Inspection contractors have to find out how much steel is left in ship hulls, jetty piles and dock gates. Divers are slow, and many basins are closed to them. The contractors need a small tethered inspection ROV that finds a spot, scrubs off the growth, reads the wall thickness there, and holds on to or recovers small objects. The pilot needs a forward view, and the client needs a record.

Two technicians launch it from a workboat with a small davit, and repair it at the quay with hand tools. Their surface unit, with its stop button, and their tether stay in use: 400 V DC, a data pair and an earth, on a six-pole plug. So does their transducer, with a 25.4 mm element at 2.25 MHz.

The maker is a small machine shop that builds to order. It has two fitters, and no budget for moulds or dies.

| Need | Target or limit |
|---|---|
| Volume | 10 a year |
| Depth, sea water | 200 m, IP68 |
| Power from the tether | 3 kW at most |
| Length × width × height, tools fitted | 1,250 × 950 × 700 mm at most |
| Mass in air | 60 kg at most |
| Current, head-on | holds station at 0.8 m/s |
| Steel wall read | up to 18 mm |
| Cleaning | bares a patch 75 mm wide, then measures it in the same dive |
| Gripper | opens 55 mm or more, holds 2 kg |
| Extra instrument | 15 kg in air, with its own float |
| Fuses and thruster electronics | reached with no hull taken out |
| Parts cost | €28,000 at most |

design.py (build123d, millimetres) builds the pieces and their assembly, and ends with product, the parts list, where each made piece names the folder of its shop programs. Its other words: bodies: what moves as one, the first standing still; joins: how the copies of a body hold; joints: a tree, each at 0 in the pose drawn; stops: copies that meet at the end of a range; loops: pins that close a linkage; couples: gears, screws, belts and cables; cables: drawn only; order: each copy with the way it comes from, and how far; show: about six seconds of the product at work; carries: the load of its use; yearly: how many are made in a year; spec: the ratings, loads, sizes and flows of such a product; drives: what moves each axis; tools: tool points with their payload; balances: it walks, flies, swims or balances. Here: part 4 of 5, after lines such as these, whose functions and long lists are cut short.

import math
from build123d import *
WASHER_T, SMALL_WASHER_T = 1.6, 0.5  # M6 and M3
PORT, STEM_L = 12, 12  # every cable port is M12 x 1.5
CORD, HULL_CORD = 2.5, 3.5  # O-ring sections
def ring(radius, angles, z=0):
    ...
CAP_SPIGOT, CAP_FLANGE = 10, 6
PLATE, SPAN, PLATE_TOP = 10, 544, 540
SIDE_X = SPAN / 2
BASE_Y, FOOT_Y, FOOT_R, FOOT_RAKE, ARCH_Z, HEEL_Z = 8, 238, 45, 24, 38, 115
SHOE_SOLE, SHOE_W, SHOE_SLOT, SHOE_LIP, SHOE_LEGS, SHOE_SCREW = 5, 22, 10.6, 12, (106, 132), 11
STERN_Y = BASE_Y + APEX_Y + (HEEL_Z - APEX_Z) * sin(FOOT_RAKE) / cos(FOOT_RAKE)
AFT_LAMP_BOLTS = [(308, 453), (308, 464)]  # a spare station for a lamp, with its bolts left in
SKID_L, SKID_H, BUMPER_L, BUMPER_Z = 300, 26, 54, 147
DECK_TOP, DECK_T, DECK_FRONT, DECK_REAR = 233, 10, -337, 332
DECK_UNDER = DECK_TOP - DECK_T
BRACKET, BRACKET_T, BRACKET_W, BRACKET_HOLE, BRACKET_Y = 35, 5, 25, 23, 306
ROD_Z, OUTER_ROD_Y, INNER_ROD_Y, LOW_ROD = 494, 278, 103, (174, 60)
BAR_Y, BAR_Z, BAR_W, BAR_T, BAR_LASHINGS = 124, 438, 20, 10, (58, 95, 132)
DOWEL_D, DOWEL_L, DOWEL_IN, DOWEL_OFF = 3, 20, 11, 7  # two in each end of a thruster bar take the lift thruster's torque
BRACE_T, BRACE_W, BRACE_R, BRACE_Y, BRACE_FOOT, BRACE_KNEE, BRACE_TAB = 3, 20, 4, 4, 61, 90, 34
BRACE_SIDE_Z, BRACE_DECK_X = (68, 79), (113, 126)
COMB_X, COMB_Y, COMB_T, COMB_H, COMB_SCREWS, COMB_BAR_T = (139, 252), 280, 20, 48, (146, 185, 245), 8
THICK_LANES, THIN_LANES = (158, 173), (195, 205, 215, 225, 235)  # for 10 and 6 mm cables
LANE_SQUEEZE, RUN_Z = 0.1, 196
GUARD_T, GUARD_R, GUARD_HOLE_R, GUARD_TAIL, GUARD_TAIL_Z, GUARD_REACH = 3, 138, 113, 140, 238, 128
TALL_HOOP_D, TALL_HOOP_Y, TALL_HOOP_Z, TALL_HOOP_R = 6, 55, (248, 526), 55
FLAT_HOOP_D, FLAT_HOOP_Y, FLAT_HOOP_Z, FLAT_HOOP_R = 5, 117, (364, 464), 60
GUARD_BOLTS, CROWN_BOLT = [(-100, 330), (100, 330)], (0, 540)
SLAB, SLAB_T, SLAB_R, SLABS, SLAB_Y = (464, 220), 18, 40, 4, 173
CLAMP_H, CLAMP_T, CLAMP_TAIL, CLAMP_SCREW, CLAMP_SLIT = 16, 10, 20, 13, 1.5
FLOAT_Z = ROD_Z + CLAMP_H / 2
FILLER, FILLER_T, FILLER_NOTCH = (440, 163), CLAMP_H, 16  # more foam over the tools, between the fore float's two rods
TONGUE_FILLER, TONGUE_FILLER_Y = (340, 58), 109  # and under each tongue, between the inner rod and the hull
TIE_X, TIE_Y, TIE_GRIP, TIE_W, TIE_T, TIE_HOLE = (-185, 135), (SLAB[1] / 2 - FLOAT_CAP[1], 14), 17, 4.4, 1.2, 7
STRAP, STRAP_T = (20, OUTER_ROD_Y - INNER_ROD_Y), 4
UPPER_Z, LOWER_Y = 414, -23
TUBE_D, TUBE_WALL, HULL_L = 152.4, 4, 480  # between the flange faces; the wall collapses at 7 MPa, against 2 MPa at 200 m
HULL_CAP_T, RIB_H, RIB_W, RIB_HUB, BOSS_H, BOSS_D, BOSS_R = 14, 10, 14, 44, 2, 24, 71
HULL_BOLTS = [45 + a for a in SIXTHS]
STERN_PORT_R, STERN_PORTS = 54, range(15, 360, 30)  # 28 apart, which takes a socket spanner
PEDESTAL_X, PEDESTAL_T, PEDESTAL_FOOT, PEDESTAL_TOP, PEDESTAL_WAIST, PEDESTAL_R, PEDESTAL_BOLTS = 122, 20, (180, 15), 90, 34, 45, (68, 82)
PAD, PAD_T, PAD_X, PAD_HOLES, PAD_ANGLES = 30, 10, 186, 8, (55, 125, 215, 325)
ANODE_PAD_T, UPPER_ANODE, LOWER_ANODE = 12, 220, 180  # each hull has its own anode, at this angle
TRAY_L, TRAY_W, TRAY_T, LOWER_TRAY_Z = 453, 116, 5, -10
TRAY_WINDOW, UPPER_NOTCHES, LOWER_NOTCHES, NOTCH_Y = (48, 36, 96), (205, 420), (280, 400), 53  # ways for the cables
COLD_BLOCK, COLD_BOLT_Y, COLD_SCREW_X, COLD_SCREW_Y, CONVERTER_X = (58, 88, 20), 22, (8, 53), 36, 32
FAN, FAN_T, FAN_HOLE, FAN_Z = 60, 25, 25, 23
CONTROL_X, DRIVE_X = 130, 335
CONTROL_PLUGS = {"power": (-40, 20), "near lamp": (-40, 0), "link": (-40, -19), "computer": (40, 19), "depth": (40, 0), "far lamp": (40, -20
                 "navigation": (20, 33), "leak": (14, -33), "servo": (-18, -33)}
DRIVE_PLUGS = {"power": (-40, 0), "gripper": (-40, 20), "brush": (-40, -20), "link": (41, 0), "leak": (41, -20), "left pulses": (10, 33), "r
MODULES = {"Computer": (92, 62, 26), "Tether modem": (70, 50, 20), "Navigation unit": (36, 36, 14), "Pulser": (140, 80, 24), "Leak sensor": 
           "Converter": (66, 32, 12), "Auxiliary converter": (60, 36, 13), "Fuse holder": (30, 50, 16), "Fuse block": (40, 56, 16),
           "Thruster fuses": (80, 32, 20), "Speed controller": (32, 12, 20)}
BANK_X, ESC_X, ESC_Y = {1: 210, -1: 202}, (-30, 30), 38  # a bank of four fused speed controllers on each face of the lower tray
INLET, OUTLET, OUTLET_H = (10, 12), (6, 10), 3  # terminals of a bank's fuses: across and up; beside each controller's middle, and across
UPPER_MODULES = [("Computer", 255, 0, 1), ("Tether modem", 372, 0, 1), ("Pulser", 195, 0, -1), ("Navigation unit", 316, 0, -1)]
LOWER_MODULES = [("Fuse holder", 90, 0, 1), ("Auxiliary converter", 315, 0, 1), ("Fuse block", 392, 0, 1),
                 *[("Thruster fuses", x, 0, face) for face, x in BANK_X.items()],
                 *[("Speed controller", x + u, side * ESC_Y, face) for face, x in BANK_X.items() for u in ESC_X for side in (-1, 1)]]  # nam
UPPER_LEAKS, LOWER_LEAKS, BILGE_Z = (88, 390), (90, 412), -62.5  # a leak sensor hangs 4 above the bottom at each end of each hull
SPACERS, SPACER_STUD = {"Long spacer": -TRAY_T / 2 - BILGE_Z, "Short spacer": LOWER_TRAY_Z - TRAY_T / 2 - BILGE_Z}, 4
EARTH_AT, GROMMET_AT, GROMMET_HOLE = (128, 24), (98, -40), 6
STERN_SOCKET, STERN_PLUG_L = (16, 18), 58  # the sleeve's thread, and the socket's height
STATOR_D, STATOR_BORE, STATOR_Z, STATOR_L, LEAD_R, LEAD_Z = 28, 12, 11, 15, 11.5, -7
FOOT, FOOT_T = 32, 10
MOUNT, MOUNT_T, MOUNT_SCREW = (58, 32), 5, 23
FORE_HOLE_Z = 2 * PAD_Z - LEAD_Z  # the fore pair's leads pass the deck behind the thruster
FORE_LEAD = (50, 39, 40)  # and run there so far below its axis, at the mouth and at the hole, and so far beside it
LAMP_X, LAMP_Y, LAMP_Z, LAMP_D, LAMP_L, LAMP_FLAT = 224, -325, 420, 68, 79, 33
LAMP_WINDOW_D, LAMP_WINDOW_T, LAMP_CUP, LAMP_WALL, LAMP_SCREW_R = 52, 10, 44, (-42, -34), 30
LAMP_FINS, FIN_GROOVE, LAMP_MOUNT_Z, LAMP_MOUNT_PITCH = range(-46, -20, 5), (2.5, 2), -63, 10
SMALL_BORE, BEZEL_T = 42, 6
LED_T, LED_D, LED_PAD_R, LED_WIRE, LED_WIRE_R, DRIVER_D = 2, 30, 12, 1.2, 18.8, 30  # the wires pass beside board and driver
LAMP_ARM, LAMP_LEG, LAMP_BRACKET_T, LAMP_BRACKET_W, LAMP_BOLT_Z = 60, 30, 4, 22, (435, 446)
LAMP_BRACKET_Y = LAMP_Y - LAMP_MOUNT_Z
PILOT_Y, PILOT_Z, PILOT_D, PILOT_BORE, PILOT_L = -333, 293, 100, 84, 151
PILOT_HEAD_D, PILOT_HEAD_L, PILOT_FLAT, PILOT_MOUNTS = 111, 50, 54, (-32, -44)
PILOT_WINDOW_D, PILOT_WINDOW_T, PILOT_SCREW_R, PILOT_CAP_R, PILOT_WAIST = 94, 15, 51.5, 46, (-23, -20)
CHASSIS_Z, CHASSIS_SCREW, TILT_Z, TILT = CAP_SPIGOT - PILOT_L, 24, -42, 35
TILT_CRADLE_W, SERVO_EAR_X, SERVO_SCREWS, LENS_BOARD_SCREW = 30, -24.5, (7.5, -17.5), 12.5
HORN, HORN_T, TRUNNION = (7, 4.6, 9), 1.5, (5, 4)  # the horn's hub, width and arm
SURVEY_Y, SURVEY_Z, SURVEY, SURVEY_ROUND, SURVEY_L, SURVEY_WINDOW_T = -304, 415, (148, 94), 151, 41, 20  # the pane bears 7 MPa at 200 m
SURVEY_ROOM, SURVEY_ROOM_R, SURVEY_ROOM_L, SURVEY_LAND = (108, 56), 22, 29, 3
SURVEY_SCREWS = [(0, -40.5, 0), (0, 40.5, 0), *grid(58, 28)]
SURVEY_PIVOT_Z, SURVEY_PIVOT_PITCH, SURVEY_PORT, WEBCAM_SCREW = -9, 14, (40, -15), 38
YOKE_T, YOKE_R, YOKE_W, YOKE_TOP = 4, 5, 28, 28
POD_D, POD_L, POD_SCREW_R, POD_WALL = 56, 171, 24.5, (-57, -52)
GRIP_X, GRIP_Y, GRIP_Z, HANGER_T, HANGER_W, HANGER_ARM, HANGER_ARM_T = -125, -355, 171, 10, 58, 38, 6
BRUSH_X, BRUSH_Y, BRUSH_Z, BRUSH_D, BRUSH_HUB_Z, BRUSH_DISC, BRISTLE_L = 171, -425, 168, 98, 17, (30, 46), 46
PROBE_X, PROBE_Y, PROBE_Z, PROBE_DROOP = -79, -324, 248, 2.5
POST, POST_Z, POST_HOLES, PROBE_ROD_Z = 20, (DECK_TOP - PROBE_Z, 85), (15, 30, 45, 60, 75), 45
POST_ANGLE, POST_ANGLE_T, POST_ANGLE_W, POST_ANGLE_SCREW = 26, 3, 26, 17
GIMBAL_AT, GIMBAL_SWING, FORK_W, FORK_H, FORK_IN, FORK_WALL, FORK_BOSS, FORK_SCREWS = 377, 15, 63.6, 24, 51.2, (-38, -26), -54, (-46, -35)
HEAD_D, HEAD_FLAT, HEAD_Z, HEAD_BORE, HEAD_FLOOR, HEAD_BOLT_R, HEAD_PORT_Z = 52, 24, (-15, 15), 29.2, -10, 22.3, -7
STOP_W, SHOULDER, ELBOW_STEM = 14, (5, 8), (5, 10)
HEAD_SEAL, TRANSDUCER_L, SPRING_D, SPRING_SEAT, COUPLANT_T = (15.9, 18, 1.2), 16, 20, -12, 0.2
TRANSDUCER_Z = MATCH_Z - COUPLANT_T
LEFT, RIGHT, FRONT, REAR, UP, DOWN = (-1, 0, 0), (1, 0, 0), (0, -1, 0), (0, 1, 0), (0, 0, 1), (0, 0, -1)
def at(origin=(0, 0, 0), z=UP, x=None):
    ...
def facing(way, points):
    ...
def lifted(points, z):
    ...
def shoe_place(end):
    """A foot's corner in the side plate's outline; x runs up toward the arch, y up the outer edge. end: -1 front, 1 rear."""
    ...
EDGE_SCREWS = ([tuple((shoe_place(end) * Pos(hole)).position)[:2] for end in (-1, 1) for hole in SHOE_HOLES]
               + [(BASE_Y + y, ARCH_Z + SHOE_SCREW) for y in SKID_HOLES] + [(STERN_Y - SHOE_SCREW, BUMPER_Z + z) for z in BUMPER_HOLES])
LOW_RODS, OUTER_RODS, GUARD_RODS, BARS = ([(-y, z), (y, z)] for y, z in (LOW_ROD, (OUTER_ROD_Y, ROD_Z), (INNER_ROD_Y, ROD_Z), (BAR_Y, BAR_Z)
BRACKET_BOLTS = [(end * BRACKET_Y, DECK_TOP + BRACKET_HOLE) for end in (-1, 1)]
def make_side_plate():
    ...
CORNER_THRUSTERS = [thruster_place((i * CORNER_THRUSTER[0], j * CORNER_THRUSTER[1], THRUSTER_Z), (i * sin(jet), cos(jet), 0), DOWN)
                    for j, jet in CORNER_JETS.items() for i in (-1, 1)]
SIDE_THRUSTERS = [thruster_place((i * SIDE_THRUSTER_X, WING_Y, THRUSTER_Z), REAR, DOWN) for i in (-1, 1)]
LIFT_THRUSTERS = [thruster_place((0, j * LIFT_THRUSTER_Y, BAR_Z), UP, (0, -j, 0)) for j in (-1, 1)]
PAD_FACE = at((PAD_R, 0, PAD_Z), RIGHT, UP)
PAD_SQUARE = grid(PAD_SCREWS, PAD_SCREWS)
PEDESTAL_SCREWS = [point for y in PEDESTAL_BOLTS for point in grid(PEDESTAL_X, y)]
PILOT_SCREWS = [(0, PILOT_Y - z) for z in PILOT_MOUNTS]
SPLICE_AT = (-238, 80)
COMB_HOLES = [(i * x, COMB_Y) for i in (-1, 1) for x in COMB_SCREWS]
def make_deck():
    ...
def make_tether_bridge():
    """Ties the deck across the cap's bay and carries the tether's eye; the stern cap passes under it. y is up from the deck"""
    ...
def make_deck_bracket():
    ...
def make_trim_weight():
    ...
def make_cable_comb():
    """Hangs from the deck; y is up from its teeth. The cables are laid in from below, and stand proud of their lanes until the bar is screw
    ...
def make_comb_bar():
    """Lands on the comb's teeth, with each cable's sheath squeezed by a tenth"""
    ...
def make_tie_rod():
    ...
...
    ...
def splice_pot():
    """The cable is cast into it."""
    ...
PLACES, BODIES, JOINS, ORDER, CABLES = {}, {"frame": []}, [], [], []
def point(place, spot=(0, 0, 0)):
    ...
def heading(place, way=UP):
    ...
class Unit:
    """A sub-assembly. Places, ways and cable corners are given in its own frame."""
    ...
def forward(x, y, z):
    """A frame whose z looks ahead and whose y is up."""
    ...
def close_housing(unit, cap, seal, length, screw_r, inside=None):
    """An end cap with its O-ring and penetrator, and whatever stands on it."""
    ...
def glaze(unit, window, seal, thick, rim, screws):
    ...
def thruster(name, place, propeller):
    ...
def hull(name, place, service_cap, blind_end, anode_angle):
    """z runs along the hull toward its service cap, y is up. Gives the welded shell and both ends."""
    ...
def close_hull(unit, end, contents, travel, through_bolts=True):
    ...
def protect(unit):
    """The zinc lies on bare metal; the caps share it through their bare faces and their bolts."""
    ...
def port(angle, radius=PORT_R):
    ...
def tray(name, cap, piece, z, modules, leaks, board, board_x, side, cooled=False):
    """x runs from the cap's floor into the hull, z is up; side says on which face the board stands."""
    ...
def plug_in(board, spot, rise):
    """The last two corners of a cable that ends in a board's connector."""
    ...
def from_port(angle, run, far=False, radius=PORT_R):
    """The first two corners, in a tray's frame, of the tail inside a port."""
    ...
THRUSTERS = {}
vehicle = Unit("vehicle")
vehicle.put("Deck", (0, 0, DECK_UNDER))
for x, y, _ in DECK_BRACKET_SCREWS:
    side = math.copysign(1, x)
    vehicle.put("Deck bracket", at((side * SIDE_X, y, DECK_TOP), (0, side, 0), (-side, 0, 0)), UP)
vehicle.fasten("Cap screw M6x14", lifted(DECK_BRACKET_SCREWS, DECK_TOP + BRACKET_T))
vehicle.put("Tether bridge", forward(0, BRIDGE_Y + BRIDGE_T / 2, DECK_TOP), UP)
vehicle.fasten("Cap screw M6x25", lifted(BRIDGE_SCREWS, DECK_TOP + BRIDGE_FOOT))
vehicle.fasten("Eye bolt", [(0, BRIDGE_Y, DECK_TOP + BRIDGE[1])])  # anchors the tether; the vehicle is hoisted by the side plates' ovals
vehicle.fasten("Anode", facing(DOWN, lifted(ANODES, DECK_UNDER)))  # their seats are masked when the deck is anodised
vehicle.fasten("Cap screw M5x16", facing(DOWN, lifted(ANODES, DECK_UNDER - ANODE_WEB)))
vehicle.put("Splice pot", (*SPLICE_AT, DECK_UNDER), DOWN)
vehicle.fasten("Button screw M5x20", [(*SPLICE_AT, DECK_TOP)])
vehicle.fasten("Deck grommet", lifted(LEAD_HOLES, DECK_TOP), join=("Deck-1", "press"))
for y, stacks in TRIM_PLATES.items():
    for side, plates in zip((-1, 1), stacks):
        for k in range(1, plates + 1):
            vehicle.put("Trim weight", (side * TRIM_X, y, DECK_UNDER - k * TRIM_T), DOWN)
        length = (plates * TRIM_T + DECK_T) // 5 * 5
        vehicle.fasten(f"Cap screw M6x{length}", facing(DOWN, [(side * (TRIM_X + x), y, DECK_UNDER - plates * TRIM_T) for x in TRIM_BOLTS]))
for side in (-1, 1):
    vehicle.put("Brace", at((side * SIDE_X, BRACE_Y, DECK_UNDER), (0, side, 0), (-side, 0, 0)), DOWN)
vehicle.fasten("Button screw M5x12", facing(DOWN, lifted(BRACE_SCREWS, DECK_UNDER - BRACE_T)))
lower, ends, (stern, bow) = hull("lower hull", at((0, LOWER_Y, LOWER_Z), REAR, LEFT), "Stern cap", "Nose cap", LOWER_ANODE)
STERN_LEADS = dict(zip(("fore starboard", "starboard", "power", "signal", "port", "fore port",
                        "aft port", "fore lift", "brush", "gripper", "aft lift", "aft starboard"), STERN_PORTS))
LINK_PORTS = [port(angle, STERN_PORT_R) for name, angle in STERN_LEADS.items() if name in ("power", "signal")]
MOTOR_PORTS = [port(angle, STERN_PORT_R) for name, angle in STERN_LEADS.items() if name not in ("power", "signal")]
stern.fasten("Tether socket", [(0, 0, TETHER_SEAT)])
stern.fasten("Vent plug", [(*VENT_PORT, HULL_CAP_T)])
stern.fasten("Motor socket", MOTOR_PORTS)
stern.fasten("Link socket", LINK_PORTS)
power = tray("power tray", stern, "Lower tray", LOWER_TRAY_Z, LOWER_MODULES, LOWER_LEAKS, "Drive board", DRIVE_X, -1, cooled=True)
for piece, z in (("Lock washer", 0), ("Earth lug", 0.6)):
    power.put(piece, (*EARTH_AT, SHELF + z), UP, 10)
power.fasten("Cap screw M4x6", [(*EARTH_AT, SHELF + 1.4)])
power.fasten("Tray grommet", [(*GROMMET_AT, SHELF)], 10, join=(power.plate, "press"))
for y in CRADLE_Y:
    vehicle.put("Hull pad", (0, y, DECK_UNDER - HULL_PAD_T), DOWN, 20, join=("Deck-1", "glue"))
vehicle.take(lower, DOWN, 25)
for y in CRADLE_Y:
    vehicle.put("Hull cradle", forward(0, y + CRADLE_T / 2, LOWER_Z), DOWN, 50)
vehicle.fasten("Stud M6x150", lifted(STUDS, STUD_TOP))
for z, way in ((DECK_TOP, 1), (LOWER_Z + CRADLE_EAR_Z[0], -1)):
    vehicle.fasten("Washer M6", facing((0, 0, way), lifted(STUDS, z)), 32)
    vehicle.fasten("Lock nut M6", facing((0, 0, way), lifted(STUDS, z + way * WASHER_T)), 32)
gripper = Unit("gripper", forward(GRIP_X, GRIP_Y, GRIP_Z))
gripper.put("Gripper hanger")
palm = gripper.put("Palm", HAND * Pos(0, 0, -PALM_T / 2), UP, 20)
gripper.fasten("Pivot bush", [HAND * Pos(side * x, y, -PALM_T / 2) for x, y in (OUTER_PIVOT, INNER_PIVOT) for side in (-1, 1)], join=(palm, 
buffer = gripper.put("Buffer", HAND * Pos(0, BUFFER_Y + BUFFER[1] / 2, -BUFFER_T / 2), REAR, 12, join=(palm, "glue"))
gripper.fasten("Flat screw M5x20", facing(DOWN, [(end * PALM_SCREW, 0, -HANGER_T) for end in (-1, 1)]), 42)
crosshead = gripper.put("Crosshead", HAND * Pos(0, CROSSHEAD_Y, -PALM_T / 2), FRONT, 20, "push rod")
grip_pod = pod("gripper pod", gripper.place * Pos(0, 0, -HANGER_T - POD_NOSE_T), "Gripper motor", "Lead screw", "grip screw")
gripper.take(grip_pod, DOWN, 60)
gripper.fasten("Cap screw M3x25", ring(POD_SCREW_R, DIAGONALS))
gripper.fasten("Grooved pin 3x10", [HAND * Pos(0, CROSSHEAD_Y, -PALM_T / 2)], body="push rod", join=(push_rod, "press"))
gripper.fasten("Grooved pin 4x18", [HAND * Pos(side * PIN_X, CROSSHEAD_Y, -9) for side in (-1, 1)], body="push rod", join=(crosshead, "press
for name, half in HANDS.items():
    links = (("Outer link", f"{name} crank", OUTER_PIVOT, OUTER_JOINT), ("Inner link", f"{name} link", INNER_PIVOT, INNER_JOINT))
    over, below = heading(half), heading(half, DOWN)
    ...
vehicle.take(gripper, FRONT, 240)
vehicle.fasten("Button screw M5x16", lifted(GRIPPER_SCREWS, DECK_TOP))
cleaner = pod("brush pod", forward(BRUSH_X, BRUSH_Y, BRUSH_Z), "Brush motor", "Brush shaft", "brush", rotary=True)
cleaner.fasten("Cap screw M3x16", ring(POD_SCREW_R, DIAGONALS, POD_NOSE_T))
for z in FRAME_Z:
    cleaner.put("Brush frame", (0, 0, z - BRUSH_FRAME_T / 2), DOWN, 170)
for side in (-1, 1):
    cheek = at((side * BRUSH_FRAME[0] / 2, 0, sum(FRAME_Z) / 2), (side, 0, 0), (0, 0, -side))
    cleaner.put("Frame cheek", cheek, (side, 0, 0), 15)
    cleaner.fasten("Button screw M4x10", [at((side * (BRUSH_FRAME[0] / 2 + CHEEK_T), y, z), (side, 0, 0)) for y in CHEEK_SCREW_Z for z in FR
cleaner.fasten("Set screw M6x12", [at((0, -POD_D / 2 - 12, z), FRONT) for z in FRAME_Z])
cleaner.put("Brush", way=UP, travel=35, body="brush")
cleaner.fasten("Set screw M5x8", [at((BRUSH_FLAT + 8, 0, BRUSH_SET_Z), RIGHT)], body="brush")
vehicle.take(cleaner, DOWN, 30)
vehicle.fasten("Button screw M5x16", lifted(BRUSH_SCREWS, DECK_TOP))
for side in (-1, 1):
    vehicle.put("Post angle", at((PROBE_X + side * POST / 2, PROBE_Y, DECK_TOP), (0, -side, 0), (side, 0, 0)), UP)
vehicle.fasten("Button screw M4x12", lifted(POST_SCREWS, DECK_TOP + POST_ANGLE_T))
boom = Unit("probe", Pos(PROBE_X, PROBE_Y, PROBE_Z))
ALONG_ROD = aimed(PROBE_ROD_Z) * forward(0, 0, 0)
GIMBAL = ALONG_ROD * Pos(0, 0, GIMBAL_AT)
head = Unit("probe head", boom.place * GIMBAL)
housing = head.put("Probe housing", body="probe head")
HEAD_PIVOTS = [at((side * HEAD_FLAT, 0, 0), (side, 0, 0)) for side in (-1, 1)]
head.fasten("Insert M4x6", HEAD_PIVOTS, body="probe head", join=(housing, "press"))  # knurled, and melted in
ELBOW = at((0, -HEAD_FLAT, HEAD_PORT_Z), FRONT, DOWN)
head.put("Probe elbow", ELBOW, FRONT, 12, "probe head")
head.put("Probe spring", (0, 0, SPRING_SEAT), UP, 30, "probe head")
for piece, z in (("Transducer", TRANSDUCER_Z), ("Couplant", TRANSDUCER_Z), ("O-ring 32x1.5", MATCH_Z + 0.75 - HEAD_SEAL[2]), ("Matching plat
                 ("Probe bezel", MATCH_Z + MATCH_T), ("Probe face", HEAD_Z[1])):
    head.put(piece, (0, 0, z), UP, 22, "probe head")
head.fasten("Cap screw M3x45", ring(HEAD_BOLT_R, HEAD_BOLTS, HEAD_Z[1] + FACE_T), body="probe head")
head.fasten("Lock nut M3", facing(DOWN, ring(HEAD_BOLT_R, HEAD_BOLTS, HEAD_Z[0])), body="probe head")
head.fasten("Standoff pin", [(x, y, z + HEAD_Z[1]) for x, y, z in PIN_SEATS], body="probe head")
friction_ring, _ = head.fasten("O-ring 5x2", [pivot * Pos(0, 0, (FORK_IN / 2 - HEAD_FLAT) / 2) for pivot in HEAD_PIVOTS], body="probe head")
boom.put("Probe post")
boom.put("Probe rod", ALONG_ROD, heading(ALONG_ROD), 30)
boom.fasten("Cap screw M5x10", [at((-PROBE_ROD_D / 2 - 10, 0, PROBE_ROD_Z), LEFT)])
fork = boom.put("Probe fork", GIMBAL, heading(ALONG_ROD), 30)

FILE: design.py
for side, piece in ((1, "Cap screw M3x30"), (-1, "Lock nut M3")):
    seats = [GIMBAL * at((0, side * FORK_H / 2, z), (0, side, 0)) for z in FORK_SCREWS]
    boom.fasten("Washer M3", seats)
    boom.fasten(piece, [seat * Pos(0, 0, SMALL_WASHER_T) for seat in seats])
boom.take(head, heading(ALONG_ROD), 45)
boom.fasten("Shoulder screw", [GIMBAL * pivot for pivot in HEAD_PIVOTS], body="probe head")
vehicle.take(boom, UP, 40)
vehicle.fasten("Cap screw M5x35", [at((PROBE_X - POST / 2 - POST_ANGLE_T, PROBE_Y, PROBE_Z), LEFT)])
vehicle.fasten("Lock nut M5", [at((PROBE_X + POST / 2 + POST_ANGLE_T, PROBE_Y, PROBE_Z), RIGHT)])

# ---------------------------------------------------------------- Cameras

pilot = Unit("pilot camera", forward(0, PILOT_Y, PILOT_Z))
TILT_AXIS = Pos(0, 0, TILT_Z)


def camera_works(lid):
    lid.put("Camera chassis", way=UP, travel=20)
    lid.fasten("Cap screw M3x10", [(0, end * CHASSIS_SCREW, CHASSIS_Z + 4) for end in (-1, 1)])
    eye = Unit("camera cradle", lid.place * TILT_AXIS)
    eye.put("Camera cradle", body="camera tilt")
    eye.put("Pilot camera", way=UP, travel=20, body="camera tilt")
    eye.fasten("Tapping screw 2.2x6.5", [(0, end * LENS_BOARD_SCREW, -7.4) for end in (-1, 1)], body="camera tilt")
    lid.take(eye, path=[[-TRUNNION[1], 0, 0], [0, -45, 0]])
    lid.put_unit([("Servo case", None), ("Servo output", "camera tilt")], TILT_AXIS, LEFT, 35)
    lid.fasten("Tapping screw 2.2x6.5", facing(LEFT, [(SERVO_EAR_X - 1.5, 0, TILT_Z + z) for z in SERVO_SCREWS]))


pilot.put("Pilot body")
glaze(pilot, "Pilot window", "O-ring 90x2.5", PILOT_WINDOW_T, "Pilot bezel", ring(PILOT_SCREW_R, PILOT_BEZEL_SCREWS, BEZEL_T))
close_housing(pilot, "Pilot cap", "O-ring 80x2.5", PILOT_L, PILOT_CAP_R, camera_works)
pilot.put("Survey yoke", (0, PILOT_FLAT, sum(PILOT_MOUNTS) / 2), REAR, 20)
pilot.fasten("Button screw M5x10", facing(REAR, [(0, PILOT_FLAT + YOKE_T, z) for z in PILOT_MOUNTS]))
survey = Unit("survey camera", forward(0, SURVEY_Y, SURVEY_Z))
survey.put("Survey housing")
survey.fasten("Penetrator", [at((*SURVEY_PORT, -SURVEY_L), DOWN)])
survey.put("Survey camera", (0, 0, -SURVEY_ROOM_L), UP, 45)
survey.fasten("Cap screw M3x6", [(end * WEBCAM_SCREW, 0, 2 - SURVEY_ROOM_L) for end in (-1, 1)], 48)
survey.put("Survey seal", (0, 0, CORD / 2 - SURVEY_GROOVE[1]), UP, 10)
survey.put("Survey window", way=UP, travel=15)
survey.fasten("Pane washer", lifted(SURVEY_SCREWS, SURVEY_WINDOW_T))
survey.fasten("Pane screw", SURVEY_SCREWS, 30)
pilot.take(survey, REAR, 80)
pilot.fasten("Button screw M4x12", [pilot.place.inverse() * survey.place * pivot * Pos(0, 0, YOKE_T) for pivot in SURVEY_PIVOTS])
vehicle.put("Pilot spacer", (0, PILOT_Y - sum(PILOT_MOUNTS) / 2, DECK_TOP), UP, 20)
vehicle.take(pilot, UP, 120)
vehicle.fasten("Cap screw M5x22", facing(DOWN, lifted(PILOT_SCREWS, DECK_UNDER)))

# ---------------------------------------------------------------- Upper hull: control, sensors and ultrasonics

upper, ends, (near, far) = hull("upper hull", at((0, 0, UPPER_Z), LEFT, FRONT), "Ribbed cap", "Ribbed cap", UPPER_ANODE)
for side in (-1, 1):
    upper.put("Pedestal", (0, DECK_TOP - UPPER_Z, side * PEDESTAL_X - PEDESTAL_T / 2), FRONT, 30, join=(upper.tube, "weld"))  # TIG fillets
    upper.fasten("Payload pad", [Rot(0, 0, angle) * at((TUBE_D / 2, 0, side * PAD_X), RIGHT, UP) for angle in PAD_ANGLES], join=(upper.tube, "weld"))
SIGNAL_PORT, POWER_PORT, LAMP_PORT, PROBE_PORT, CAMERA_PORT = HULL_BOLTS[:5]
near.fasten("Large socket", [port(angle) for angle in HULL_BOLTS[:2]])
for cap in (near, far):
    cap.fasten("Small socket", [port(angle) for angle in HULL_BOLTS[2:]])
far.fasten("Vent plug", [port(SIGNAL_PORT)])
far.fasten("Depth sensor", [port(POWER_PORT)])
control = tray("control tray", near, "Upper tray", 0, UPPER_MODULES, UPPER_LEAKS, "Control board", CONTROL_X, 1)
close_hull(upper, ends[0], control, TRAY_L + 15)
close_hull(upper, ends[1], far, 25)
protect(upper)

# ---------------------------------------------------------------- Thrusters, side plates, guards, lamps and floats

PROPELLERS = ("Right propeller", "Left propeller")


def deck_thruster(name, place, propeller, **way_in):
    vehicle.take(thruster(name, place, propeller), **way_in)
    vehicle.fasten("Cap screw M3x25", [place * PAD_FACE * Pos(spot) for spot in lifted(PAD_SQUARE, FOOT_T + DECK_T)])


def lift_thruster(name, place, spot, propeller):
    """On its bar, whose dowels go into the starboard plate; the port plate is then slid onto the others."""
    unit, seat = thruster(name, place, propeller), place.inverse() * at((0, *spot), RIGHT, UP)
    unit.put("Thruster mount", PAD_FACE * Pos(0, 0, FOOT_T), RIGHT, 10)
    unit.fasten("Flat screw M3x20", [PAD_FACE * Pos(screw) for screw in lifted(PAD_SQUARE, FOOT_T + MOUNT_T)])
    bar = unit.put("Thruster bar", seat, RIGHT, 15)
    unit.fasten("Grooved pin 3x20", [seat * dowel * Pos(0, 0, -DOWEL_IN) for dowel in BAR_DOWELS], join=(bar, "press"))
    unit.fasten("Cap screw M4x16", [PAD_FACE * Pos(0, end * MOUNT_SCREW, FOOT_T + MOUNT_T + BAR_T) for end in (-1, 1)])
    vehicle.take(unit, path=[[PLATE + 1, 0, 0], [0, 0, 190]])


for name, place, hand in zip(("fore starboard", "fore port", "aft starboard", "aft port"), CORNER_THRUSTERS, (0, 1, 1, 0)):
    deck_thruster(name, place, PROPELLERS[hand], way=UP, travel=40)

for side in (-1, 1):
    wall = Unit("starboard plate" if side < 0 else "port plate", at((side * (SIDE_X + PLATE / 2) - PLATE / 2, 0, 0), RIGHT, REAR))
    outside, inside = (lambda spots, d, s=s: facing((0, 0, s), lifted(spots, PLATE / 2 + s * (PLATE / 2 + d))) for s in (side, -side))
    plate = wall.put("Side plate")
    for end in (-1, 1):
        wall.put("Foot shoe", shoe_place(end), FRONT, 40)
    wall.put("Skid", at((BASE_Y, ARCH_Z, PLATE / 2), REAR, RIGHT), FRONT, 25)
    wall.put("Bumper", at((STERN_Y, BUMPER_Z, PLATE / 2), LEFT, REAR), RIGHT, 25)
    wall.fasten("Button screw M4x30", outside(EDGE_SCREWS, (SHOE_W - PLATE) / 2))
    wall.fasten("Lock nut M4", inside(EDGE_SCREWS, (SHOE_W - PLATE) / 2))
    wall.fasten("Button screw M4x18", outside(AFT_LAMP_BOLTS, 0))
    wall.fasten("Lock nut M4", inside(AFT_LAMP_BOLTS, 0))
    wall.fasten("Crown insert", inside([CROWN_BOLT], 0), join=(plate, "press"))  # knurled, and melted in
    guard = Unit(wall.name + " guard", wall.place)
    hoop_ring = guard.put("Guard ring", (0, 0, PLATE if side > 0 else -GUARD_T))
    root = PLATE if side > 0 else 0
    flat = [guard.put("Flat hoop", at((0, z, root + side * 1), (0, 0, side), RIGHT), (0, 0, side), 20, join=(hoop_ring, "weld")) for z in FLAT_HOOP_Z]
    for end in (-1, 1):
        tall = guard.put("Tall hoop", at((end * TALL_HOOP_Y, sum(TALL_HOOP_Z) / 2, root + side * 1), (0, 0, side), REAR), (0, 0, side), 20, join=(hoop_ring, "weld"))
        JOINS.extend([tall, other, "weld"] for other in flat)  # TIG, at the crossings
    wall.take(guard, (0, 0, side), 20)
    wall.fasten("Button screw M6x12", outside([CROWN_BOLT], GUARD_T))
    wall.fasten("Button screw M6x25", outside(GUARD_BOLTS, GUARD_T))
    wall.fasten("Washer M6", inside(GUARD_BOLTS, 0))
    wall.fasten("Lock nut M6", inside(GUARD_BOLTS, WASHER_T))
    vehicle.take(wall, (side, 0, 0), 130)
    vehicle.fasten("Washer M6", [wall.place * washer for washer in outside(BRACKET_BOLTS + LOW_RODS + OUTER_RODS, 0)])
    vehicle.fasten("Button screw M6x25", [wall.place * screw for screw in outside(BRACKET_BOLTS, WASHER_T)])
    vehicle.fasten("Lock nut M6", [wall.place * nut for nut in inside(BRACKET_BOLTS, BRACKET_T)], 10)
    vehicle.fasten("Button screw M5x20", [wall.place * screw for screw in outside([(BRACE_Y, z) for z in BRACE_SIDE_Z], 0)])
    vehicle.fasten("Lock nut M5", [wall.place * nut for nut in inside([(BRACE_Y, z) for z in BRACE_SIDE_Z], BRACE_T)], 9)
    if side < 0:
        for spot in LOW_RODS:
            vehicle.put("Tie rod", at((0, *spot), RIGHT, UP), RIGHT, 400)
        for name, place, spot, propeller in zip(("fore lift", "aft lift"), LIFT_THRUSTERS, BARS, PROPELLERS):
            lift_thruster(name, place, spot, propeller)
    vehicle.fasten("Button screw M6x25", [wall.place * screw for screw in outside(LOW_RODS, WASHER_T) + outside(BARS, GUARD_T)])
    over_the_hoop = [[0, 10 if side < 0 else -30, 0], [0, 0, 18.5], [0, -side * 170, 0]]
    deck_thruster("starboard" if side < 0 else "port", SIDE_THRUSTERS[side > 0], PROPELLERS[side > 0], path=over_the_hoop)


def through_plates(piece, spots, packing=0):
    vehicle.fasten(piece, [at((side * (SIDE_X + PLATE + packing), y, z), (side, 0, 0)) for side in (-1, 1) for y, z in spots])


for end in (-1, 1):
    for label, y, tail in (("outer", OUTER_ROD_Y, 1), ("inner", INNER_ROD_Y, -1)):
        rack = Unit(f"{'fore' if end < 0 else 'aft'} {label} rod", Rot(0, 0, 90 + 90 * end) * Pos(0, -y, ROD_Z))
        tie_rod = rack.put("Tie rod", at(z=RIGHT, x=UP))
        for x in TIE_X:
            rack.put("Rod clamp", at((x - tail * CLAMP_T / 2, 0, 0), (tail, 0, 0), (0, tail, 0)), (x, 0, 0), 150, join=(tie_rod, "clamp"))
        vehicle.take(rack, UP, 70)
through_plates("Button screw M6x25", OUTER_RODS, WASHER_T)
through_plates("Button screw M6x25", GUARD_RODS, GUARD_T)
PLUG_DRAW, PLUG_ASIDE = 31, 220
# The upper hull goes in last, and is serviced on the bench: with the floats untied, its plugs pulled and the pedestals' eight bolts out,
# it lifts straight up between the plates and the inner rods. Thrusters, guards and frame stay as they are.
vehicle.take(upper, UP, 330)
vehicle.fasten("Cap screw M5x35", facing(DOWN, lifted(PEDESTAL_SCREWS, DECK_UNDER)))
vehicle.slip_in("Lock nut M5", [Pos(nut) for nut in lifted(PEDESTAL_SCREWS, DECK_TOP + PEDESTAL_FOOT[1])], 12, [FRONT if y < 0 else REAR for _, y, _ in PEDESTAL_SCREWS])
for angle in HULL_BOLTS[:2]:  # the plugs come in between the guard's ring and its hoops
    vehicle.put_unit([("Large plug", None), ("Locking sleeve", None)], near.place * port(angle))
    vehicle.steps[-1]["path"] = [[-PLUG_DRAW, 0, 0], [0, 0, PLUG_ASIDE]]
for cap, sides in ((near, (REAR, REAR, UP, FRONT)), (far, (FRONT, FRONT, UP, REAR))):
    vehicle.slip_in("Small plug", [cap.place * port(angle) for angle in HULL_BOLTS[2:]], PLUG_DRAW, sides, PLUG_ASIDE)
vehicle.fasten("Motor plug", [stern.place * seat for seat in MOTOR_PORTS], 14)
vehicle.fasten("Link plug", [stern.place * seat for seat in LINK_PORTS], 14)
for side in (-1, 1):
    for piece in ("Cable comb", "Comb bar"):
        vehicle.put(piece, at((0, COMB_Y + side * COMB_T / 2, DECK_UNDER - COMB_H), (0, -side, 0), (side, 0, 0)), DOWN)
vehicle.fasten("Cap screw M5x65", facing(DOWN, lifted(COMB_HOLES, DECK_UNDER - COMB_H - COMB_BAR_T)))

for side in (-1, 1):
    lamp = Unit("starboard lamp" if side < 0 else "port lamp", forward(side * LAMP_X, LAMP_Y, LAMP_Z))
    body = lamp.put("Lamp body")
    lamp.put("LED", (0, 0, LAMP_WALL[1]), UP, 40, join=(body, "glue"))  # thermal adhesive
    lamp.put("Reflector", way=UP, travel=40)
    glaze(lamp, "Lamp window", "O-ring 48x2.5", LAMP_WINDOW_T, "Lamp bezel", ring(LAMP_SCREW_R, LAMP_BEZEL_SCREWS, BEZEL_T))
    lamp.put("LED driver", at((0, 0, LAMP_WALL[0]), DOWN), DOWN, 45, join=(body, "glue"))
    close_housing(lamp, "Lamp cap", "O-ring 38x2.5", LAMP_L, LAMP_SCREW_R - 2)
    lamp.put("Lamp bracket", at((side * (SIDE_X - LAMP_X), LAMP_FLAT + LAMP_BRACKET_T, LAMP_MOUNT_Z), (0, 0, side), (-side, 0, 0)), REAR, 30)
    lamp.fasten("Button screw M4x10", [screw * Pos(0, 0, LAMP_BRACKET_T) for screw in LAMP_TOP_SCREWS])
    lamp.pair(1.8, [(0, 0, STEM_L - LAMP_L - CAP_FLANGE), (0, 0, -68), (7, 0, -58), (7, 0, LAMP_WALL[0] - 8)], REAR)
    on_board, at_driver = LAMP_WALL[1] + LED_T + LED_WIRE / 2, LAMP_WALL[0] - 4
    for way, colour in ((1, "red rubber"), (-1, "black rubber")):
        lamp.cable(LED_WIRE, [(way * r, 0, z) for r, z in ((DRIVER_D / 2, at_driver), (LED_WIRE_R, at_driver), (LED_WIRE_R, on_board), (LED_PAD_R, on_board))], colour, widest=3.7)
    vehicle.take(lamp, FRONT, 150)
through_plates("Button screw M4x14", [(LAMP_BRACKET_Y, z) for z in LAMP_BOLT_Z])

for end in (-1, 1):
    stack = Unit("fore float" if end < 0 else "aft float", Rot(0, 0, 90 + 90 * end) * Pos(0, -SLAB_Y, FLOAT_Z))
    lowest, *others = ["Lower slab"] * (SLABS - 1) + ["Float slab", "Float cap"]
    top = stack.put(lowest)
    if end < 0:
        stack.put("Float filler", (0, 0, -FILLER_T), DOWN, 20, join=(top, "glue"))
    stack.put("Tongue filler", (0, TONGUE_FILLER_Y, -FILLER_T), DOWN, 20, join=(top, "glue"))
    for k, piece in enumerate(others, 1):
        top = stack.put(piece, (0, 0, k * SLAB_T), UP, 20, join=(top, "glue"))
    seats = [stack.place * Pos(x, 0, -CLAMP_H - STRAP_T) for x in TIE_X]
    straps = [vehicle.put("Rack strap", seat, (0, end, 0), 260) for seat in seats]
    vehicle.fasten("Button screw M4x18", [seat * at((*spot, 0), DOWN) for seat in seats for spot in STRAP_SCREWS])
    vehicle.take(stack, UP, 70)
    for x, y, strap in zip(TIE_X, TIE_Y, straps):
        tie = vehicle.put("Cable tie", stack.place * Pos(x, y, 0))
        vehicle.steps[-1]["in_place"] = "tied"
        JOINS.extend([tie, other, "tie"] for other in (top, strap))

# ================================================================ Wiring
# 400 V DC, 7.5 A: from the surface unit (stop button, contactor, insulation monitor) to the tether socket, the 10 A fuse and the three converters.
#     The stop button opens that contactor, so every drive dies with it; the drive board also stops them 0.5 s after the link is lost.
#     The socket's six poles: 400 V and its return, the earth core, which ends on a lug on the lower tray, the data pair, and a spare.
# 24 V, two rails of 62 A: each from a 1.5 kW converter, which limits its own current, by 16 mm2 leads to the screw clamps of its block of thruster fuses.
#     Four thrusters on each, 13 A at their rated torque and 18 A at the peak: a 20 A blade fuse, 2.5 mm2 leads to a 30 A speed controller,
#     its pulse lead from the drive board, and a three-core cable through a 20 A connector in the stern cap.
#     The drive board's program caps each pulse at the width that draws 13 A with the vehicle held still, to keep the tether's load under 3 kW.
# 12 V, 20 A: from the auxiliary converter to the fuse block, so that computer, link and alarms outlive a fault in a thruster.
#     Gripper and brush motors, 3.5 A each and 6.2 A at the peak: the 10 A blade fuse; on the drive board a very fast 6.3 A fuse each and an interlocked H-bridge
#     with a comparator that limits its current; two-core cables through the stern cap. The gripper closes at 3.3 A, then brakes, and has 6.2 A to break a grip loose.
#     Fan, 0.2 A: the 1 A blade fuse. It carries the 30 W of controllers and fuses to the wetted hull wall; the converters' heat goes through the cold block.
#     Upper hull, 6 A: five blade fuses, with a core each and a common return in the thick power cable, on 10 A contacts. That cable also carries the tether's data pair
#     to the modem; commands return by the thick signal cable.
#     Lamps, 2 A each: a 3 A blade fuse each, and a current-limiting switch each on the control board. Computer, modem and pulser: a 3 A blade fuse and the control board's computer plug.
# 5 V, 1 A: one regulator on each board, behind its own 1 A fuse (the control board's is in the fuse block), diode and reservoir, for its controller, the depth sensor, the navigation unit and the leak sensors.
#     The tilt servo has a regulator on the control board, and a 1 A fuse in the fuse block, to itself.
#     The two leak sensors of a hull share its board's plug; 60 ml of water reach them, and nothing else that is live hangs as low.
# On the boards each kind of lead has its own plug: XT30 for the drive board's 12 V feed, JST VH with six poles for the control board's feeds and with two for motors and lamps, JST XA for link and computer,
#     JST PH for the tilt servo, JST XH for sensors and pulse leads.
# Both cameras take 5 V from the computer's USB ports; the transducer's coaxial lead goes to the pulser.
# The thruster motors are sensorless, and no axis has a holding brake or an encoder; the gripper's current shows when it meets its buffer or its work.
# The spare connectors of the upper hull carry blanking plugs; one of them takes a satellite antenna when a job needs it.
# The tails inside the caps have in-line plugs, so that a controller or a tray can be changed; each is drawn as one unbroken cable
# Outside, every lead has a moulded plug at its hull end, so that its potted penetrator is screwed home with the lead free.
# The ties that bundle the upper leads to rods and guards are left out

STERN_TIP = LOWER_Y + HULL_L / 2 + HULL_CAP_T + STERN_PLUG_L
STERN_TURNS = {"power": (322,), "signal": (333,), "gripper": (324, 140), "aft lift": (317, 140), "fore starboard": (324,), "starboard": (310, 134),
               "aft starboard": (310, 122), "brush": (317, 140), "fore lift": (310, 140), "fore port": (317,), "port": (324,),
               "aft port": (324, 140)}  # the y at which a lead turns inboard, and the z to which it dips under the others


def via_comb(x, d, name, start=225):
    """From y = start through a lane of a cable comb, which takes the pull off the plug, and round into that plug on the stern cap."""
    lane, bend = DECK_UNDER - COMB_H + d * (1 - LANE_SQUEEZE) / 2, 3.2 * d
    (across, _, z), (turn, *dip) = point(stern.place * port(STERN_LEADS[name], STERN_PORT_R)), STERN_TURNS[name]
    return [(x, start, lane), *[(x, turn, level, bend) for level in (lane, *dip)], (across, turn, z, bend), (across, STERN_TIP, z)]


def from_thruster(name, drop):
    return [point(THRUSTERS[name][0], (r, 0, LEAD_Z)) for r in (LEAD_R + 2.5, drop)]


def from_fore_thruster(name, side, drop):
    """Over the deck, round the thruster's foot and under the edge of its jet, and down through the hole behind it"""
    low, high, aside = FORE_LEAD
    return [point(THRUSTERS[name][0], spot) for spot in ((LEAD_R + 2.5, 0, LEAD_Z), (low, 0, LEAD_Z), (low, side * aside, LEAD_Z),
                                                         (high, side * aside, FORE_HOLE_Z), (high, 0, FORE_HOLE_Z), (drop, 0, FORE_HOLE_Z))]


def from_plug(cap, angle, length, run):
    return [point(cap.place * port(angle), (0, 0, z)) for z in (length, length + run)]


RESIN_SPLICE = [(-230, -147, 161), (-230, -100, 181)]  # cast round the fore starboard thruster's lead, which hangs in a bight
vehicle.cable(18, RESIN_SPLICE, "#c9a23c plastic")

for side, name in ((-1, "starboard"), (1, "port")):
    if side < 0:
        fore_run = [*from_fore_thruster("fore starboard", side, 167), (-230, -168, 152), (-230, -79, 190), (-186, -30, RUN_Z)]
    else:
        fore_run = [*from_fore_thruster("fore port", side, 102), (186, -150, RUN_Z)]
    vehicle.cable(6, [*fore_run, (side * 186, 100, RUN_Z), *via_comb(side * THIN_LANES[2], 6, "fore " + name)], widest=20)
    vehicle.cable(6, [*from_thruster("aft " + name, 96), *via_comb(side * THIN_LANES[4], 6, "aft " + name, 250)], widest=32)
    vehicle.cable(6, [*from_thruster(name, 55), (side * 322, -58, 239), (side * 300, -58, RUN_Z), (side * 250, -30, RUN_Z),
                      *[(-side * SPLICE_AT[0], y, RUN_Z) for y in (20, 128)], *via_comb(side * THIN_LANES[3], 6, name, 195)])
vehicle.cable(6, [*from_thruster("fore lift", 62), (85, -140, 385), (118, -165, 330), (118, -165, 180), (118, 80, 180), *via_comb(THIN_LANES[1], 6, "fore lift")])
vehicle.cable(6, [*from_thruster("aft lift", 62), (-85, 140, 385), (-120, 142, 330), (-120, 142, RUN_Z), (-180, 176, RUN_Z), *via_comb(-THIN_LANES[1], 6, "aft lift", 230)])
POD_TIP = (0, 0, -POD_L - CAP_FLANGE - PENETRATOR_L)
vehicle.cable(6, [point(grip_pod.place, POD_TIP), (GRIP_X, 40, GRIP_Z), (-THIN_LANES[0], 130, GRIP_Z), *via_comb(-THIN_LANES[0], 6, "gripper", 235)])
vehicle.cable(6, [point(cleaner.place, POD_TIP), (BRUSH_X, -120, BRUSH_Z), (140, -40, 160), (140, 70, 160), *via_comb(THIN_LANES[0], 6, "brush", 240)])
vehicle.cable(10, [*from_plug(near, POWER_PORT, LARGE_PLUG_L, 40), (-394, 22, 350), (-350, -70, 352), (-297, -132, 350), (-297, -112, 226), (-290, -150, 190),
                   (-215, -175, 160), (-170, -110, 140), (-THICK_LANES[0], 110, 140), *via_comb(-THICK_LANES[0], 10, "power", 235)])
vehicle.cable(10, [*from_plug(near, SIGNAL_PORT, LARGE_PLUG_L, 38), (-392, -30, 376), (-352, -84, 344), (-308, -140, 344), (-308, -122, 220), (-296, -166, 176),
                   (-205, -195, 146), (-150, -110, 115), (-THICK_LANES[1], 70, 115), *via_comb(-THICK_LANES[1], 10, "signal", 235)])
PILOT_TIP = PILOT_Y + PILOT_L + CAP_FLANGE + PENETRATOR_L
vehicle.cable(7, [*from_plug(near, CAMERA_PORT, SMALL_PLUG_L, 34), (-362, -62, 372), (-298, -92, 372), (-230, -100, 350), (-165, -140, 282), (-90, -135, 272),
                  (0, -128, PILOT_Z), (0, PILOT_TIP, PILOT_Z)])
LAMP_TIP = LAMP_Y + LAMP_L + CAP_FLANGE + PENETRATOR_L
vehicle.cable(5, [*from_plug(near, LAMP_PORT, SMALL_PLUG_L, 46), (-378, 35, 384), (-345, -80, 382), (-305, -101, 392), (-232, -101, 392), (-LAMP_X, -180, LAMP_Z), (-LAMP_X, LAMP_TIP, LAMP_Z)])
vehicle.cable(5, [*from_plug(far, LAMP_PORT, SMALL_PLUG_L, 32), (364, -102, 404), (232, -102, 404), (LAMP_X, -180, LAMP_Z), (LAMP_X, LAMP_TIP, LAMP_Z)])
SURVEY_TIP = point(survey.place, (*SURVEY_PORT, -SURVEY_L - PENETRATOR_L))
vehicle.cable(5, [*from_plug(far, PROBE_PORT, SMALL_PLUG_L, 32), (364, -92, 366), (225, -92, 366), (150, -170, 392), (SURVEY_TIP[0], -205, SURVEY_TIP[2]), SURVEY_TIP])
vehicle.cable(6, [point(head.place * ELBOW, (ELBOW_L, 0, ELBOW_DROP)), point(head.place * ELBOW, (ELBOW_L + 42, 0, ELBOW_DROP)), (-108, -580, 234), (-110, -500, 284), (-100, -440, 308),
                  (-86, -390, 312), (-62, -350, 304), (-62, -262, 292), (-100, -199, 268), (-140, -165, 270), (-200, -90, 298), (-236, -30, 314), (-296, -30, 314),
                  (-296, -30, 352), (-365, 12, 352), *from_plug(near, PROBE_PORT, SMALL_PLUG_L, 33)[::-1]], "orange rubber", ("probe head", "frame"), 120)
CABLES.append({"d": 7, "finish": "black rubber", "through": [spot for spot in CABLES[-1]["through"] if spot[1][0] < -210]})  # the chafe sleeve over the probe's lead

# Inside the lower hull
FUSE_X, AUXILIARY_X, BLOCK_X = (unit[1] for unit in LOWER_MODULES[:3])
ESC, BANK, CONVERTER = (MODULES[name] for name in ("Speed controller", "Thruster fuses", "Converter"))
BANKS = {1: (("fore starboard", "starboard"), ("fore port", "port")), -1: (("aft starboard", "aft lift"), ("aft port", "fore lift"))}  # by face, side and controller
CONVERTER_END, FUSE_TOP = CONVERTER_X + CONVERTER[1] / 2, SHELF + MODULES["Fuse holder"][2]


def level(face, height):
    """So far off a face of the lower tray."""
    return LOWER_TRAY_Z + face * (TRAY_T / 2 + height)


def from_stern(name, run):
    return from_port(STERN_LEADS[name], run, radius=STERN_PORT_R)


def from_bilge(x):
    """Out of a leak sensor's side, and up clear of the tube."""
    return [(x, y, BILGE_Z - 3) for y in (MODULES["Leak sensor"][1] / 2, 15)] + [(x, 23, BILGE_Z + 6)]


for face, sides in BANKS.items():
    outlet, inlet_x = CONVERTER_Z[face] + face * CONVERTER[2] / 2, BANK_X[face] - BANK[0] / 2 - OUTLET_H
    for side, names, header, colour in zip((-1, 1), sides, ("right pulses", "left pulses"), ("black rubber", "red rubber")):
        across, y = side * INLET[0], side * ESC_Y
        power.cable(8, [(CONVERTER_END, across, outlet), (120, across, outlet), (inlet_x - 14, across, level(face, INLET[1])), (inlet_x, across, level(face, INLET[1]))], colour)
        for k, (x, name) in enumerate(zip((BANK_X[face] + u for u in ESC_X), names)):
            for shift, pole in ((-OUTLET[0], "black rubber"), (OUTLET[0], "red rubber")):
                power.cable(3.2, [(x + shift, v, level(face, h)) for v, h in ((side * OUTLET[1], BANK[2] + OUTLET_H), (side * OUTLET[1], 35), (y, 35), (y, ESC[2]))], pole)
            if k:
                run = [(110, y, level(face, 41)), (x - 12, y, level(face, 41)), (x - 12, y, level(face, ESC[2]))]
            else:
                run = [(55, side * 52, level(face, 14)), (108, side * 52, level(face, 14)), (x - 38, y, level(face, 14)), (x - ESC[0] / 2, y, level(face, 14))]
            power.cable(5, from_stern(name, 18) + run, "blue rubber")
            channel = k + face + 1
            plug = plug_in(power.board, (DRIVE_PLUGS[header][0] + 2.54 * (channel - 1.5), DRIVE_PLUGS[header][1]), 14 + 1.6 * channel)
            lane, notch = level(face, 8 + 3 * k), LOWER_NOTCHES[0] + 3 * channel - 5
            power.cable(1.5, [(x, y + side * ESC[1] / 2, lane), (x, side * NOTCH_Y, lane), (notch, side * NOTCH_Y, lane), (notch, side * NOTCH_Y, plug[0][2]), *plug], "white rubber")
TETHER_END, FUSE_SIDE = STEM_L - TETHER_SEAT, FUSE_X - MODULES["Fuse holder"][0] / 2
power.cable(4, [(TETHER_END, 0, -0.5), (COLD_BLOCK[0], 0, -0.5), (FUSE_SIDE, 0, 1.5)], "orange rubber")
power.cable(2, [(TETHER_END, -2, 3), (66, -2, 3), (66, -2, 40), *from_stern("power", 40)[::-1]], "grey rubber", widest=8)
power.cable(2.5, [(TETHER_END, 1.5, 3), (68, 1.5, 3), (68, 1.5, 34), (EARTH_AT[0], -2, 34), (EARTH_AT[0], -2, SHELF + 2.6), (EARTH_AT[0], EARTH_AT[1] - 16, SHELF + 2.6)], "green rubber", widest=10)
power.cable(3, [(82, 21, FUSE_TOP), (82, 21, CONVERTER_Z[1] + 7), (CONVERTER_END, 21, CONVERTER_Z[1] + 7)], "orange rubber")
power.cable(3, [(GROMMET_AT[0], -20, FUSE_TOP), (GROMMET_AT[0], -20, 20), (*GROMMET_AT, 20), (*GROMMET_AT, level(-1, 19)), (70, -24, level(-1, 7)), (CONVERTER_END, -24, level(-1, 7))], "orange rubber", widest=10)
power.cable(3, [(98, 21, FUSE_TOP), (98, 21, 40), (AUXILIARY_X - 20, 8, 40), (AUXILIARY_X - 20, 8, SHELF + MODULES["Auxiliary converter"][2])], "orange rubber")
BLOCK_L, BLOCK_W, BLOCK_H = MODULES["Fuse block"]
BLOCK_Z = level(1, 9)
for colour, y, d in (("black rubber", 7, 3), ("red rubber", -7, 4)):  # the upper hull's five fused cores are drawn as one
    power.cable(4, [(AUXILIARY_X + MODULES["Auxiliary converter"][0] / 2, y, BLOCK_Z), (BLOCK_X - BLOCK_L / 2, y, BLOCK_Z)], colour)
    power.cable(d, [*from_stern("power", 60), (BLOCK_X, y, 50), (BLOCK_X, y, SHELF + BLOCK_H)], colour)
power.pair(2.5, [(LOWER_NOTCHES[1], -BLOCK_W / 2, BLOCK_Z), (LOWER_NOTCHES[1], -NOTCH_Y, BLOCK_Z), (LOWER_NOTCHES[1], -NOTCH_Y, level(-1, 26)), (360, -12, level(-1, 40)),
                 *plug_in(power.board, DRIVE_PLUGS["power"], 30)], (0.7, 0.7, 0), widest=9)
power.pair(1.5, [(BLOCK_X, BLOCK_W / 2, BLOCK_Z), (BLOCK_X, 44, BLOCK_Z), (TRAY_L - 12, 44, BLOCK_Z), (TRAY_L - 12, 44, FAN_Z), (TRAY_L - 12, FAN / 2, FAN_Z)], (0.7, 0, 0.7))
for name in ("gripper", "brush"):
    power.cable(4, from_stern(name, 265) + plug_in(power.board, DRIVE_PLUGS[name], 30), "grey rubber")
power.cable(4, [*from_stern("signal", 340), (LOWER_NOTCHES[1], NOTCH_Y, 22), (LOWER_NOTCHES[1], NOTCH_Y, level(-1, 26)), *plug_in(power.board, DRIVE_PLUGS["link"], 24)], "grey rubber")
for x in LOWER_LEAKS:
    power.cable(2, from_bilge(x) + plug_in(power.board, DRIVE_PLUGS["leak"], 34), "white rubber")

# Inside the upper hull
COMPUTER_X, MODEM_X, PULSER_X, NAVIGATION_X = (unit[1] for unit in UPPER_MODULES)
for angle, header, d, colour in ((POWER_PORT, "power", 4, "red rubber"), (SIGNAL_PORT, "link", 4, "grey rubber"), (LAMP_PORT, "near lamp", 4, "red rubber")):
    control.cable(d, from_port(angle, 35) + plug_in(control.board, CONTROL_PLUGS[header], 24), colour)
control.cable(2, [*from_port(POWER_PORT, MODEM_X), (MODEM_X, 13.5, 22.5)], "white rubber")
control.cable(3, [*from_port(PROBE_PORT, 40), (75, 25, -16), (PULSER_X - 70, 25, -16)])
control.cable(2, [*from_port(CAMERA_PORT, 48), (48, -30, 32), *plug_in(control.board, CONTROL_PLUGS["servo"], 20)], "white rubber")
control.cable(3, [*from_port(CAMERA_PORT, 150), (205, -54, -30), (205, -54, 16), (230, -54, 16), (230, -31, 16)], "grey rubber")
control.cable(3, [*from_port(PROBE_PORT, 54, True), (420, -54, -24), (420, -54, 16), (280, -54, 16), (280, -31, 16)], "grey rubber")
control.cable(4, [*from_port(LAMP_PORT, 70, True), (330, -42, 36), *plug_in(control.board, CONTROL_PLUGS["far lamp"], 26)], "red rubber")
control.cable(2, [*from_port(POWER_PORT, 200, True), *plug_in(control.board, CONTROL_PLUGS["depth"], 30)], "white rubber")
control.cable(4, [(COMPUTER_X - 46, 19, 22), (196, 19, 22), (186, 19, 33), *plug_in(control.board, CONTROL_PLUGS["computer"], 22)], "grey rubber")
control.cable(4, [(COMPUTER_X + 46, 18, 14), (MODEM_X - 35, 18, 14)], "grey rubber")
control.cable(4, [(232, 31, 16), (232, 54, 16), (207, 54, 16), (207, 54, -16), (207, 40, -16)], "grey rubber")
control.pair(1.5, [(NAVIGATION_X, 18, -6.5), (NAVIGATION_X, 46, -6.5), (200, 52, -9), (200, 52, 30), *plug_in(control.board, CONTROL_PLUGS["navigation"], 19)], (0.7, 0.7, 0))
for x, notch in zip(UPPER_LEAKS, (198, 212)):
    control.cable(2, [*((u, -v, w) for u, v, w in from_bilge(x)), (notch, -50, -40), (notch, -50, 30), *plug_in(control.board, CONTROL_PLUGS["leak"], 19)], "white rubber")

# Inside the cameras and the probe
PILOT_TAIL = (STEM_L - PILOT_L - CAP_FLANGE, -126)
pilot.cable(4, [*((2, 0, z) for z in PILOT_TAIL), (0, 18, -106), (0, -8, -84), (0, 0, -68), (0, 0, TILT_Z - 9)], "grey rubber", ("frame", "camera tilt"))
pilot.pair(1.5, [*((-2, 0, z) for z in PILOT_TAIL), (-16, -18, -100), (-33, -14, -82), (-33, 0, -72), (-33, 0, TILT_Z - 15)], REAR)
survey.cable(2, [(*SURVEY_PORT, STEM_L - SURVEY_L), (*SURVEY_PORT, -19), (45, -7, -9), (32, -7, -9)], "grey rubber")
head.pair(1, [(0, ELBOW_STEM[1] - HEAD_FLAT, HEAD_PORT_Z), (0, -11, HEAD_PORT_Z), (0, -11, TRANSDUCER_Z - TRANSDUCER_L)], RIGHT, ends=("probe head", "probe head"))


def copies(piece, shape):
    return [place * shape for place in PLACES[piece]]


if __name__ == "__main__":
    assembly = Compound(children=[
        *copies("Deck", make_deck()),  # Deck
        *copies("Deck bracket", make_deck_bracket()),  # Deck bracket
        *copies("Tether bridge", make_tether_bridge()),  # Tether bridge
        *copies("Cable comb", make_cable_comb()),  # Cable comb
        *copies("Comb bar", make_comb_bar()),  # Comb bar
        *copies("Trim weight", make_trim_weight()),  # Trim weight
        *copies("Brace", make_brace()),  # Brace
        *copies("Hull tube", make_hull_tube()),  # Hull tube
        *copies("Hull flange", make_hull_flange()),  # Hull flange
        *copies("Anode pad", make_anode_pad()),  # Anode pad
        *copies("Stern cap", make_stern_cap()),  # Stern cap
        *copies("Nose cap", make_nose_cap()),  # Nose cap
        *copies("Lower tray", make_lower_tray()),  # Lower tray
        *copies("Cold block", make_cold_block()),  # Cold block
        *copies("Tray angle", make_tray_angle()),  # Tray angle
        *copies("Tray disc", make_tray_disc()),  # Tray disc
        *copies("Drive board", make_drive_board()),  # Drive board
        *copies("Hull pad", make_hull_pad()),  # Hull pad
        *copies("Hull cradle", make_hull_cradle()),  # Hull cradle
        *copies("Gripper hanger", make_gripper_hanger()),  # Gripper hanger
        *copies("Palm", make_palm()),  # Palm
        *copies("Buffer", make_buffer()),  # Buffer
        *copies("Crosshead", make_crosshead()),  # Crosshead
        *copies("Pod body", make_pod_body()),  # Pod body
        *copies("Bearing retainer", make_bearing_retainer()),  # Bearing retainer
        *copies("Lead screw", make_lead_screw()),  # Lead screw
        *copies("Pod cap", make_pod_cap()),  # Pod cap
        *copies("Pod nose", make_pod_nose()),  # Pod nose
        *copies("Push rod", make_push_rod()),  # Push rod
        *copies("Pivot sleeve", make_pivot_sleeve()),  # Pivot sleeve
        *copies("Outer link", make_outer_link()),  # Outer link
        *copies("Inner link", make_inner_link()),  # Inner link
        *copies("Finger", make_finger()),  # Finger
        *copies("Jaw pad", make_jaw_pad()),  # Jaw pad
        *copies("Brush nose", make_brush_nose()),  # Brush nose
        *copies("Brush shaft", make_brush_shaft()),  # Brush shaft
        *copies("Brush frame", make_brush_frame()),  # Brush frame
        *copies("Frame cheek", make_frame_cheek()),  # Frame cheek
        *copies("Post angle", make_post_angle()),  # Post angle
        *copies("Probe housing", make_probe_housing()),  # Probe housing
        *copies("Probe spring", make_probe_spring()),  # Probe spring
        *copies("Matching plate", make_matching_plate()),  # Matching plate
        *copies("Probe bezel", make_probe_bezel()),  # Probe bezel
        *copies("Probe face", make_probe_face()),  # Probe face
        *copies("Standoff pin", make_standoff_pin()),  # Standoff pin
        *copies("Probe post", make_probe_post()),  # Probe post
        *copies("Probe rod", make_probe_rod()),  # Probe rod
        *copies("Probe fork", make_probe_fork()),  # Probe fork
        *copies("Pilot body", make_pilot_body()),  # Pilot body
        *copies("Pilot window", make_pilot_window()),  # Pilot window
        *copies("Pilot bezel", make_pilot_bezel()),  # Pilot bezel
        *copies("Pilot cap", make_pilot_cap()),  # Pilot cap
        *copies("Camera chassis", make_camera_chassis()),  # Camera chassis
        *copies("Camera cradle", make_camera_cradle()),  # Camera cradle
        *copies("Survey yoke", make_survey_yoke()),  # Survey yoke
        *copies("Survey housing", make_survey_housing()),  # Survey housing
        *copies("Survey window", make_survey_window()),  # Survey window
        *copies("Pilot spacer", make_pilot_spacer()),  # Pilot spacer
        *copies("Ribbed cap", make_ribbed_cap()),  # Ribbed cap
        *copies("Pedestal", make_pedestal()),  # Pedestal
        *copies("Payload pad", make_payload_pad()),  # Payload pad
        *copies("Upper tray", make_upper_tray()),  # Upper tray
        *copies("Control board", make_control_board()),  # Control board
        *copies("Thruster base", make_thruster_base()),  # Thruster base
        *copies("Thruster shaft", make_thruster_shaft()),  # Thruster shaft
        *copies("Right propeller", make_right_propeller()),  # Right propeller
        *copies("Thruster nose", make_thruster_nose()),  # Thruster nose
        *copies("Duct", make_duct()),  # Duct
        *copies("Thruster foot", make_thruster_foot()),  # Thruster foot
        *copies("Left propeller", make_left_propeller()),  # Left propeller
        *copies("Side plate", make_side_plate()),  # Side plate
        *copies("Foot shoe", make_foot_shoe()),  # Foot shoe
        *copies("Skid", make_skid()),  # Skid
        *copies("Bumper", make_bumper()),  # Bumper
        *copies("Guard ring", make_guard_ring()),  # Guard ring
        *copies("Flat hoop", make_flat_hoop()),  # Flat hoop
        *copies("Tall hoop", make_tall_hoop()),  # Tall hoop
        *copies("Tie rod", make_tie_rod()),  # Tie rod
        *copies("Rod clamp", make_rod_clamp()),  # Rod clamp
        *copies("Thruster mount", make_thruster_mount()),  # Thruster mount
        *copies("Thruster bar", make_thruster_bar()),  # Thruster bar
        *copies("Lamp body", make_lamp_body()),  # Lamp body
        *copies("Reflector", make_reflector()),  # Reflector
        *copies("Lamp window", make_lamp_window()),  # Lamp window
        *copies("Lamp bezel", make_lamp_bezel()),  # Lamp bezel
        *copies("Lamp cap", make_lamp_cap()),  # Lamp cap
        *copies("Lamp bracket", make_lamp_bracket()),  # Lamp bracket
        *copies("Lower slab", make_lower_slab()),  # Lower slab
        *copies("Float filler", make_float_filler()),  # Float filler
        *copies("Tongue filler", make_tongue_filler()),  # Tongue filler
        *copies("Float slab", make_float_slab()),  # Float slab
        *copies("Float cap", make_float_cap()),  # Float cap
        *copies("Rack strap", make_rack_strap()),  # Rack strap
        *copies("Eye bolt", eye_bolt()),  # Eye bolt
        *copies("Anode", anode()),  # Anode
        *copies("Splice pot", splice_pot()),  # Splice pot
        *copies("Deck grommet", deck_grommet()),  # Deck grommet
        *copies("Penetrator", penetrator()),  # Penetrator
        *copies("Vent plug", vent_plug()),  # Vent plug
        *copies("Tether socket", tether_socket()),  # Tether socket
        *copies("Motor socket", stern_socket()),  # Motor socket
        *copies("Motor plug", stern_plug()),  # Motor plug
        *copies("Link socket", stern_socket()),  # Link socket
        *copies("Link plug", stern_plug()),  # Link plug
        *copies("Fan", fan()),  # Fan
        *copies("Converter", module("Converter")),  # Converter
        *copies("Auxiliary converter", module("Auxiliary converter")),  # Auxiliary converter
        *copies("Thruster fuses", thruster_fuses()),  # Thruster fuses
        *copies("Fuse holder", module("Fuse holder")),  # Fuse holder
        *copies("Leak sensor", module("Leak sensor")),  # Leak sensor

        *copies("Short spacer", hex_spacer(SPACERS["Short spacer"])),  # Short spacer
        *copies("Long spacer", hex_spacer(SPACERS["Long spacer"])),  # Long spacer
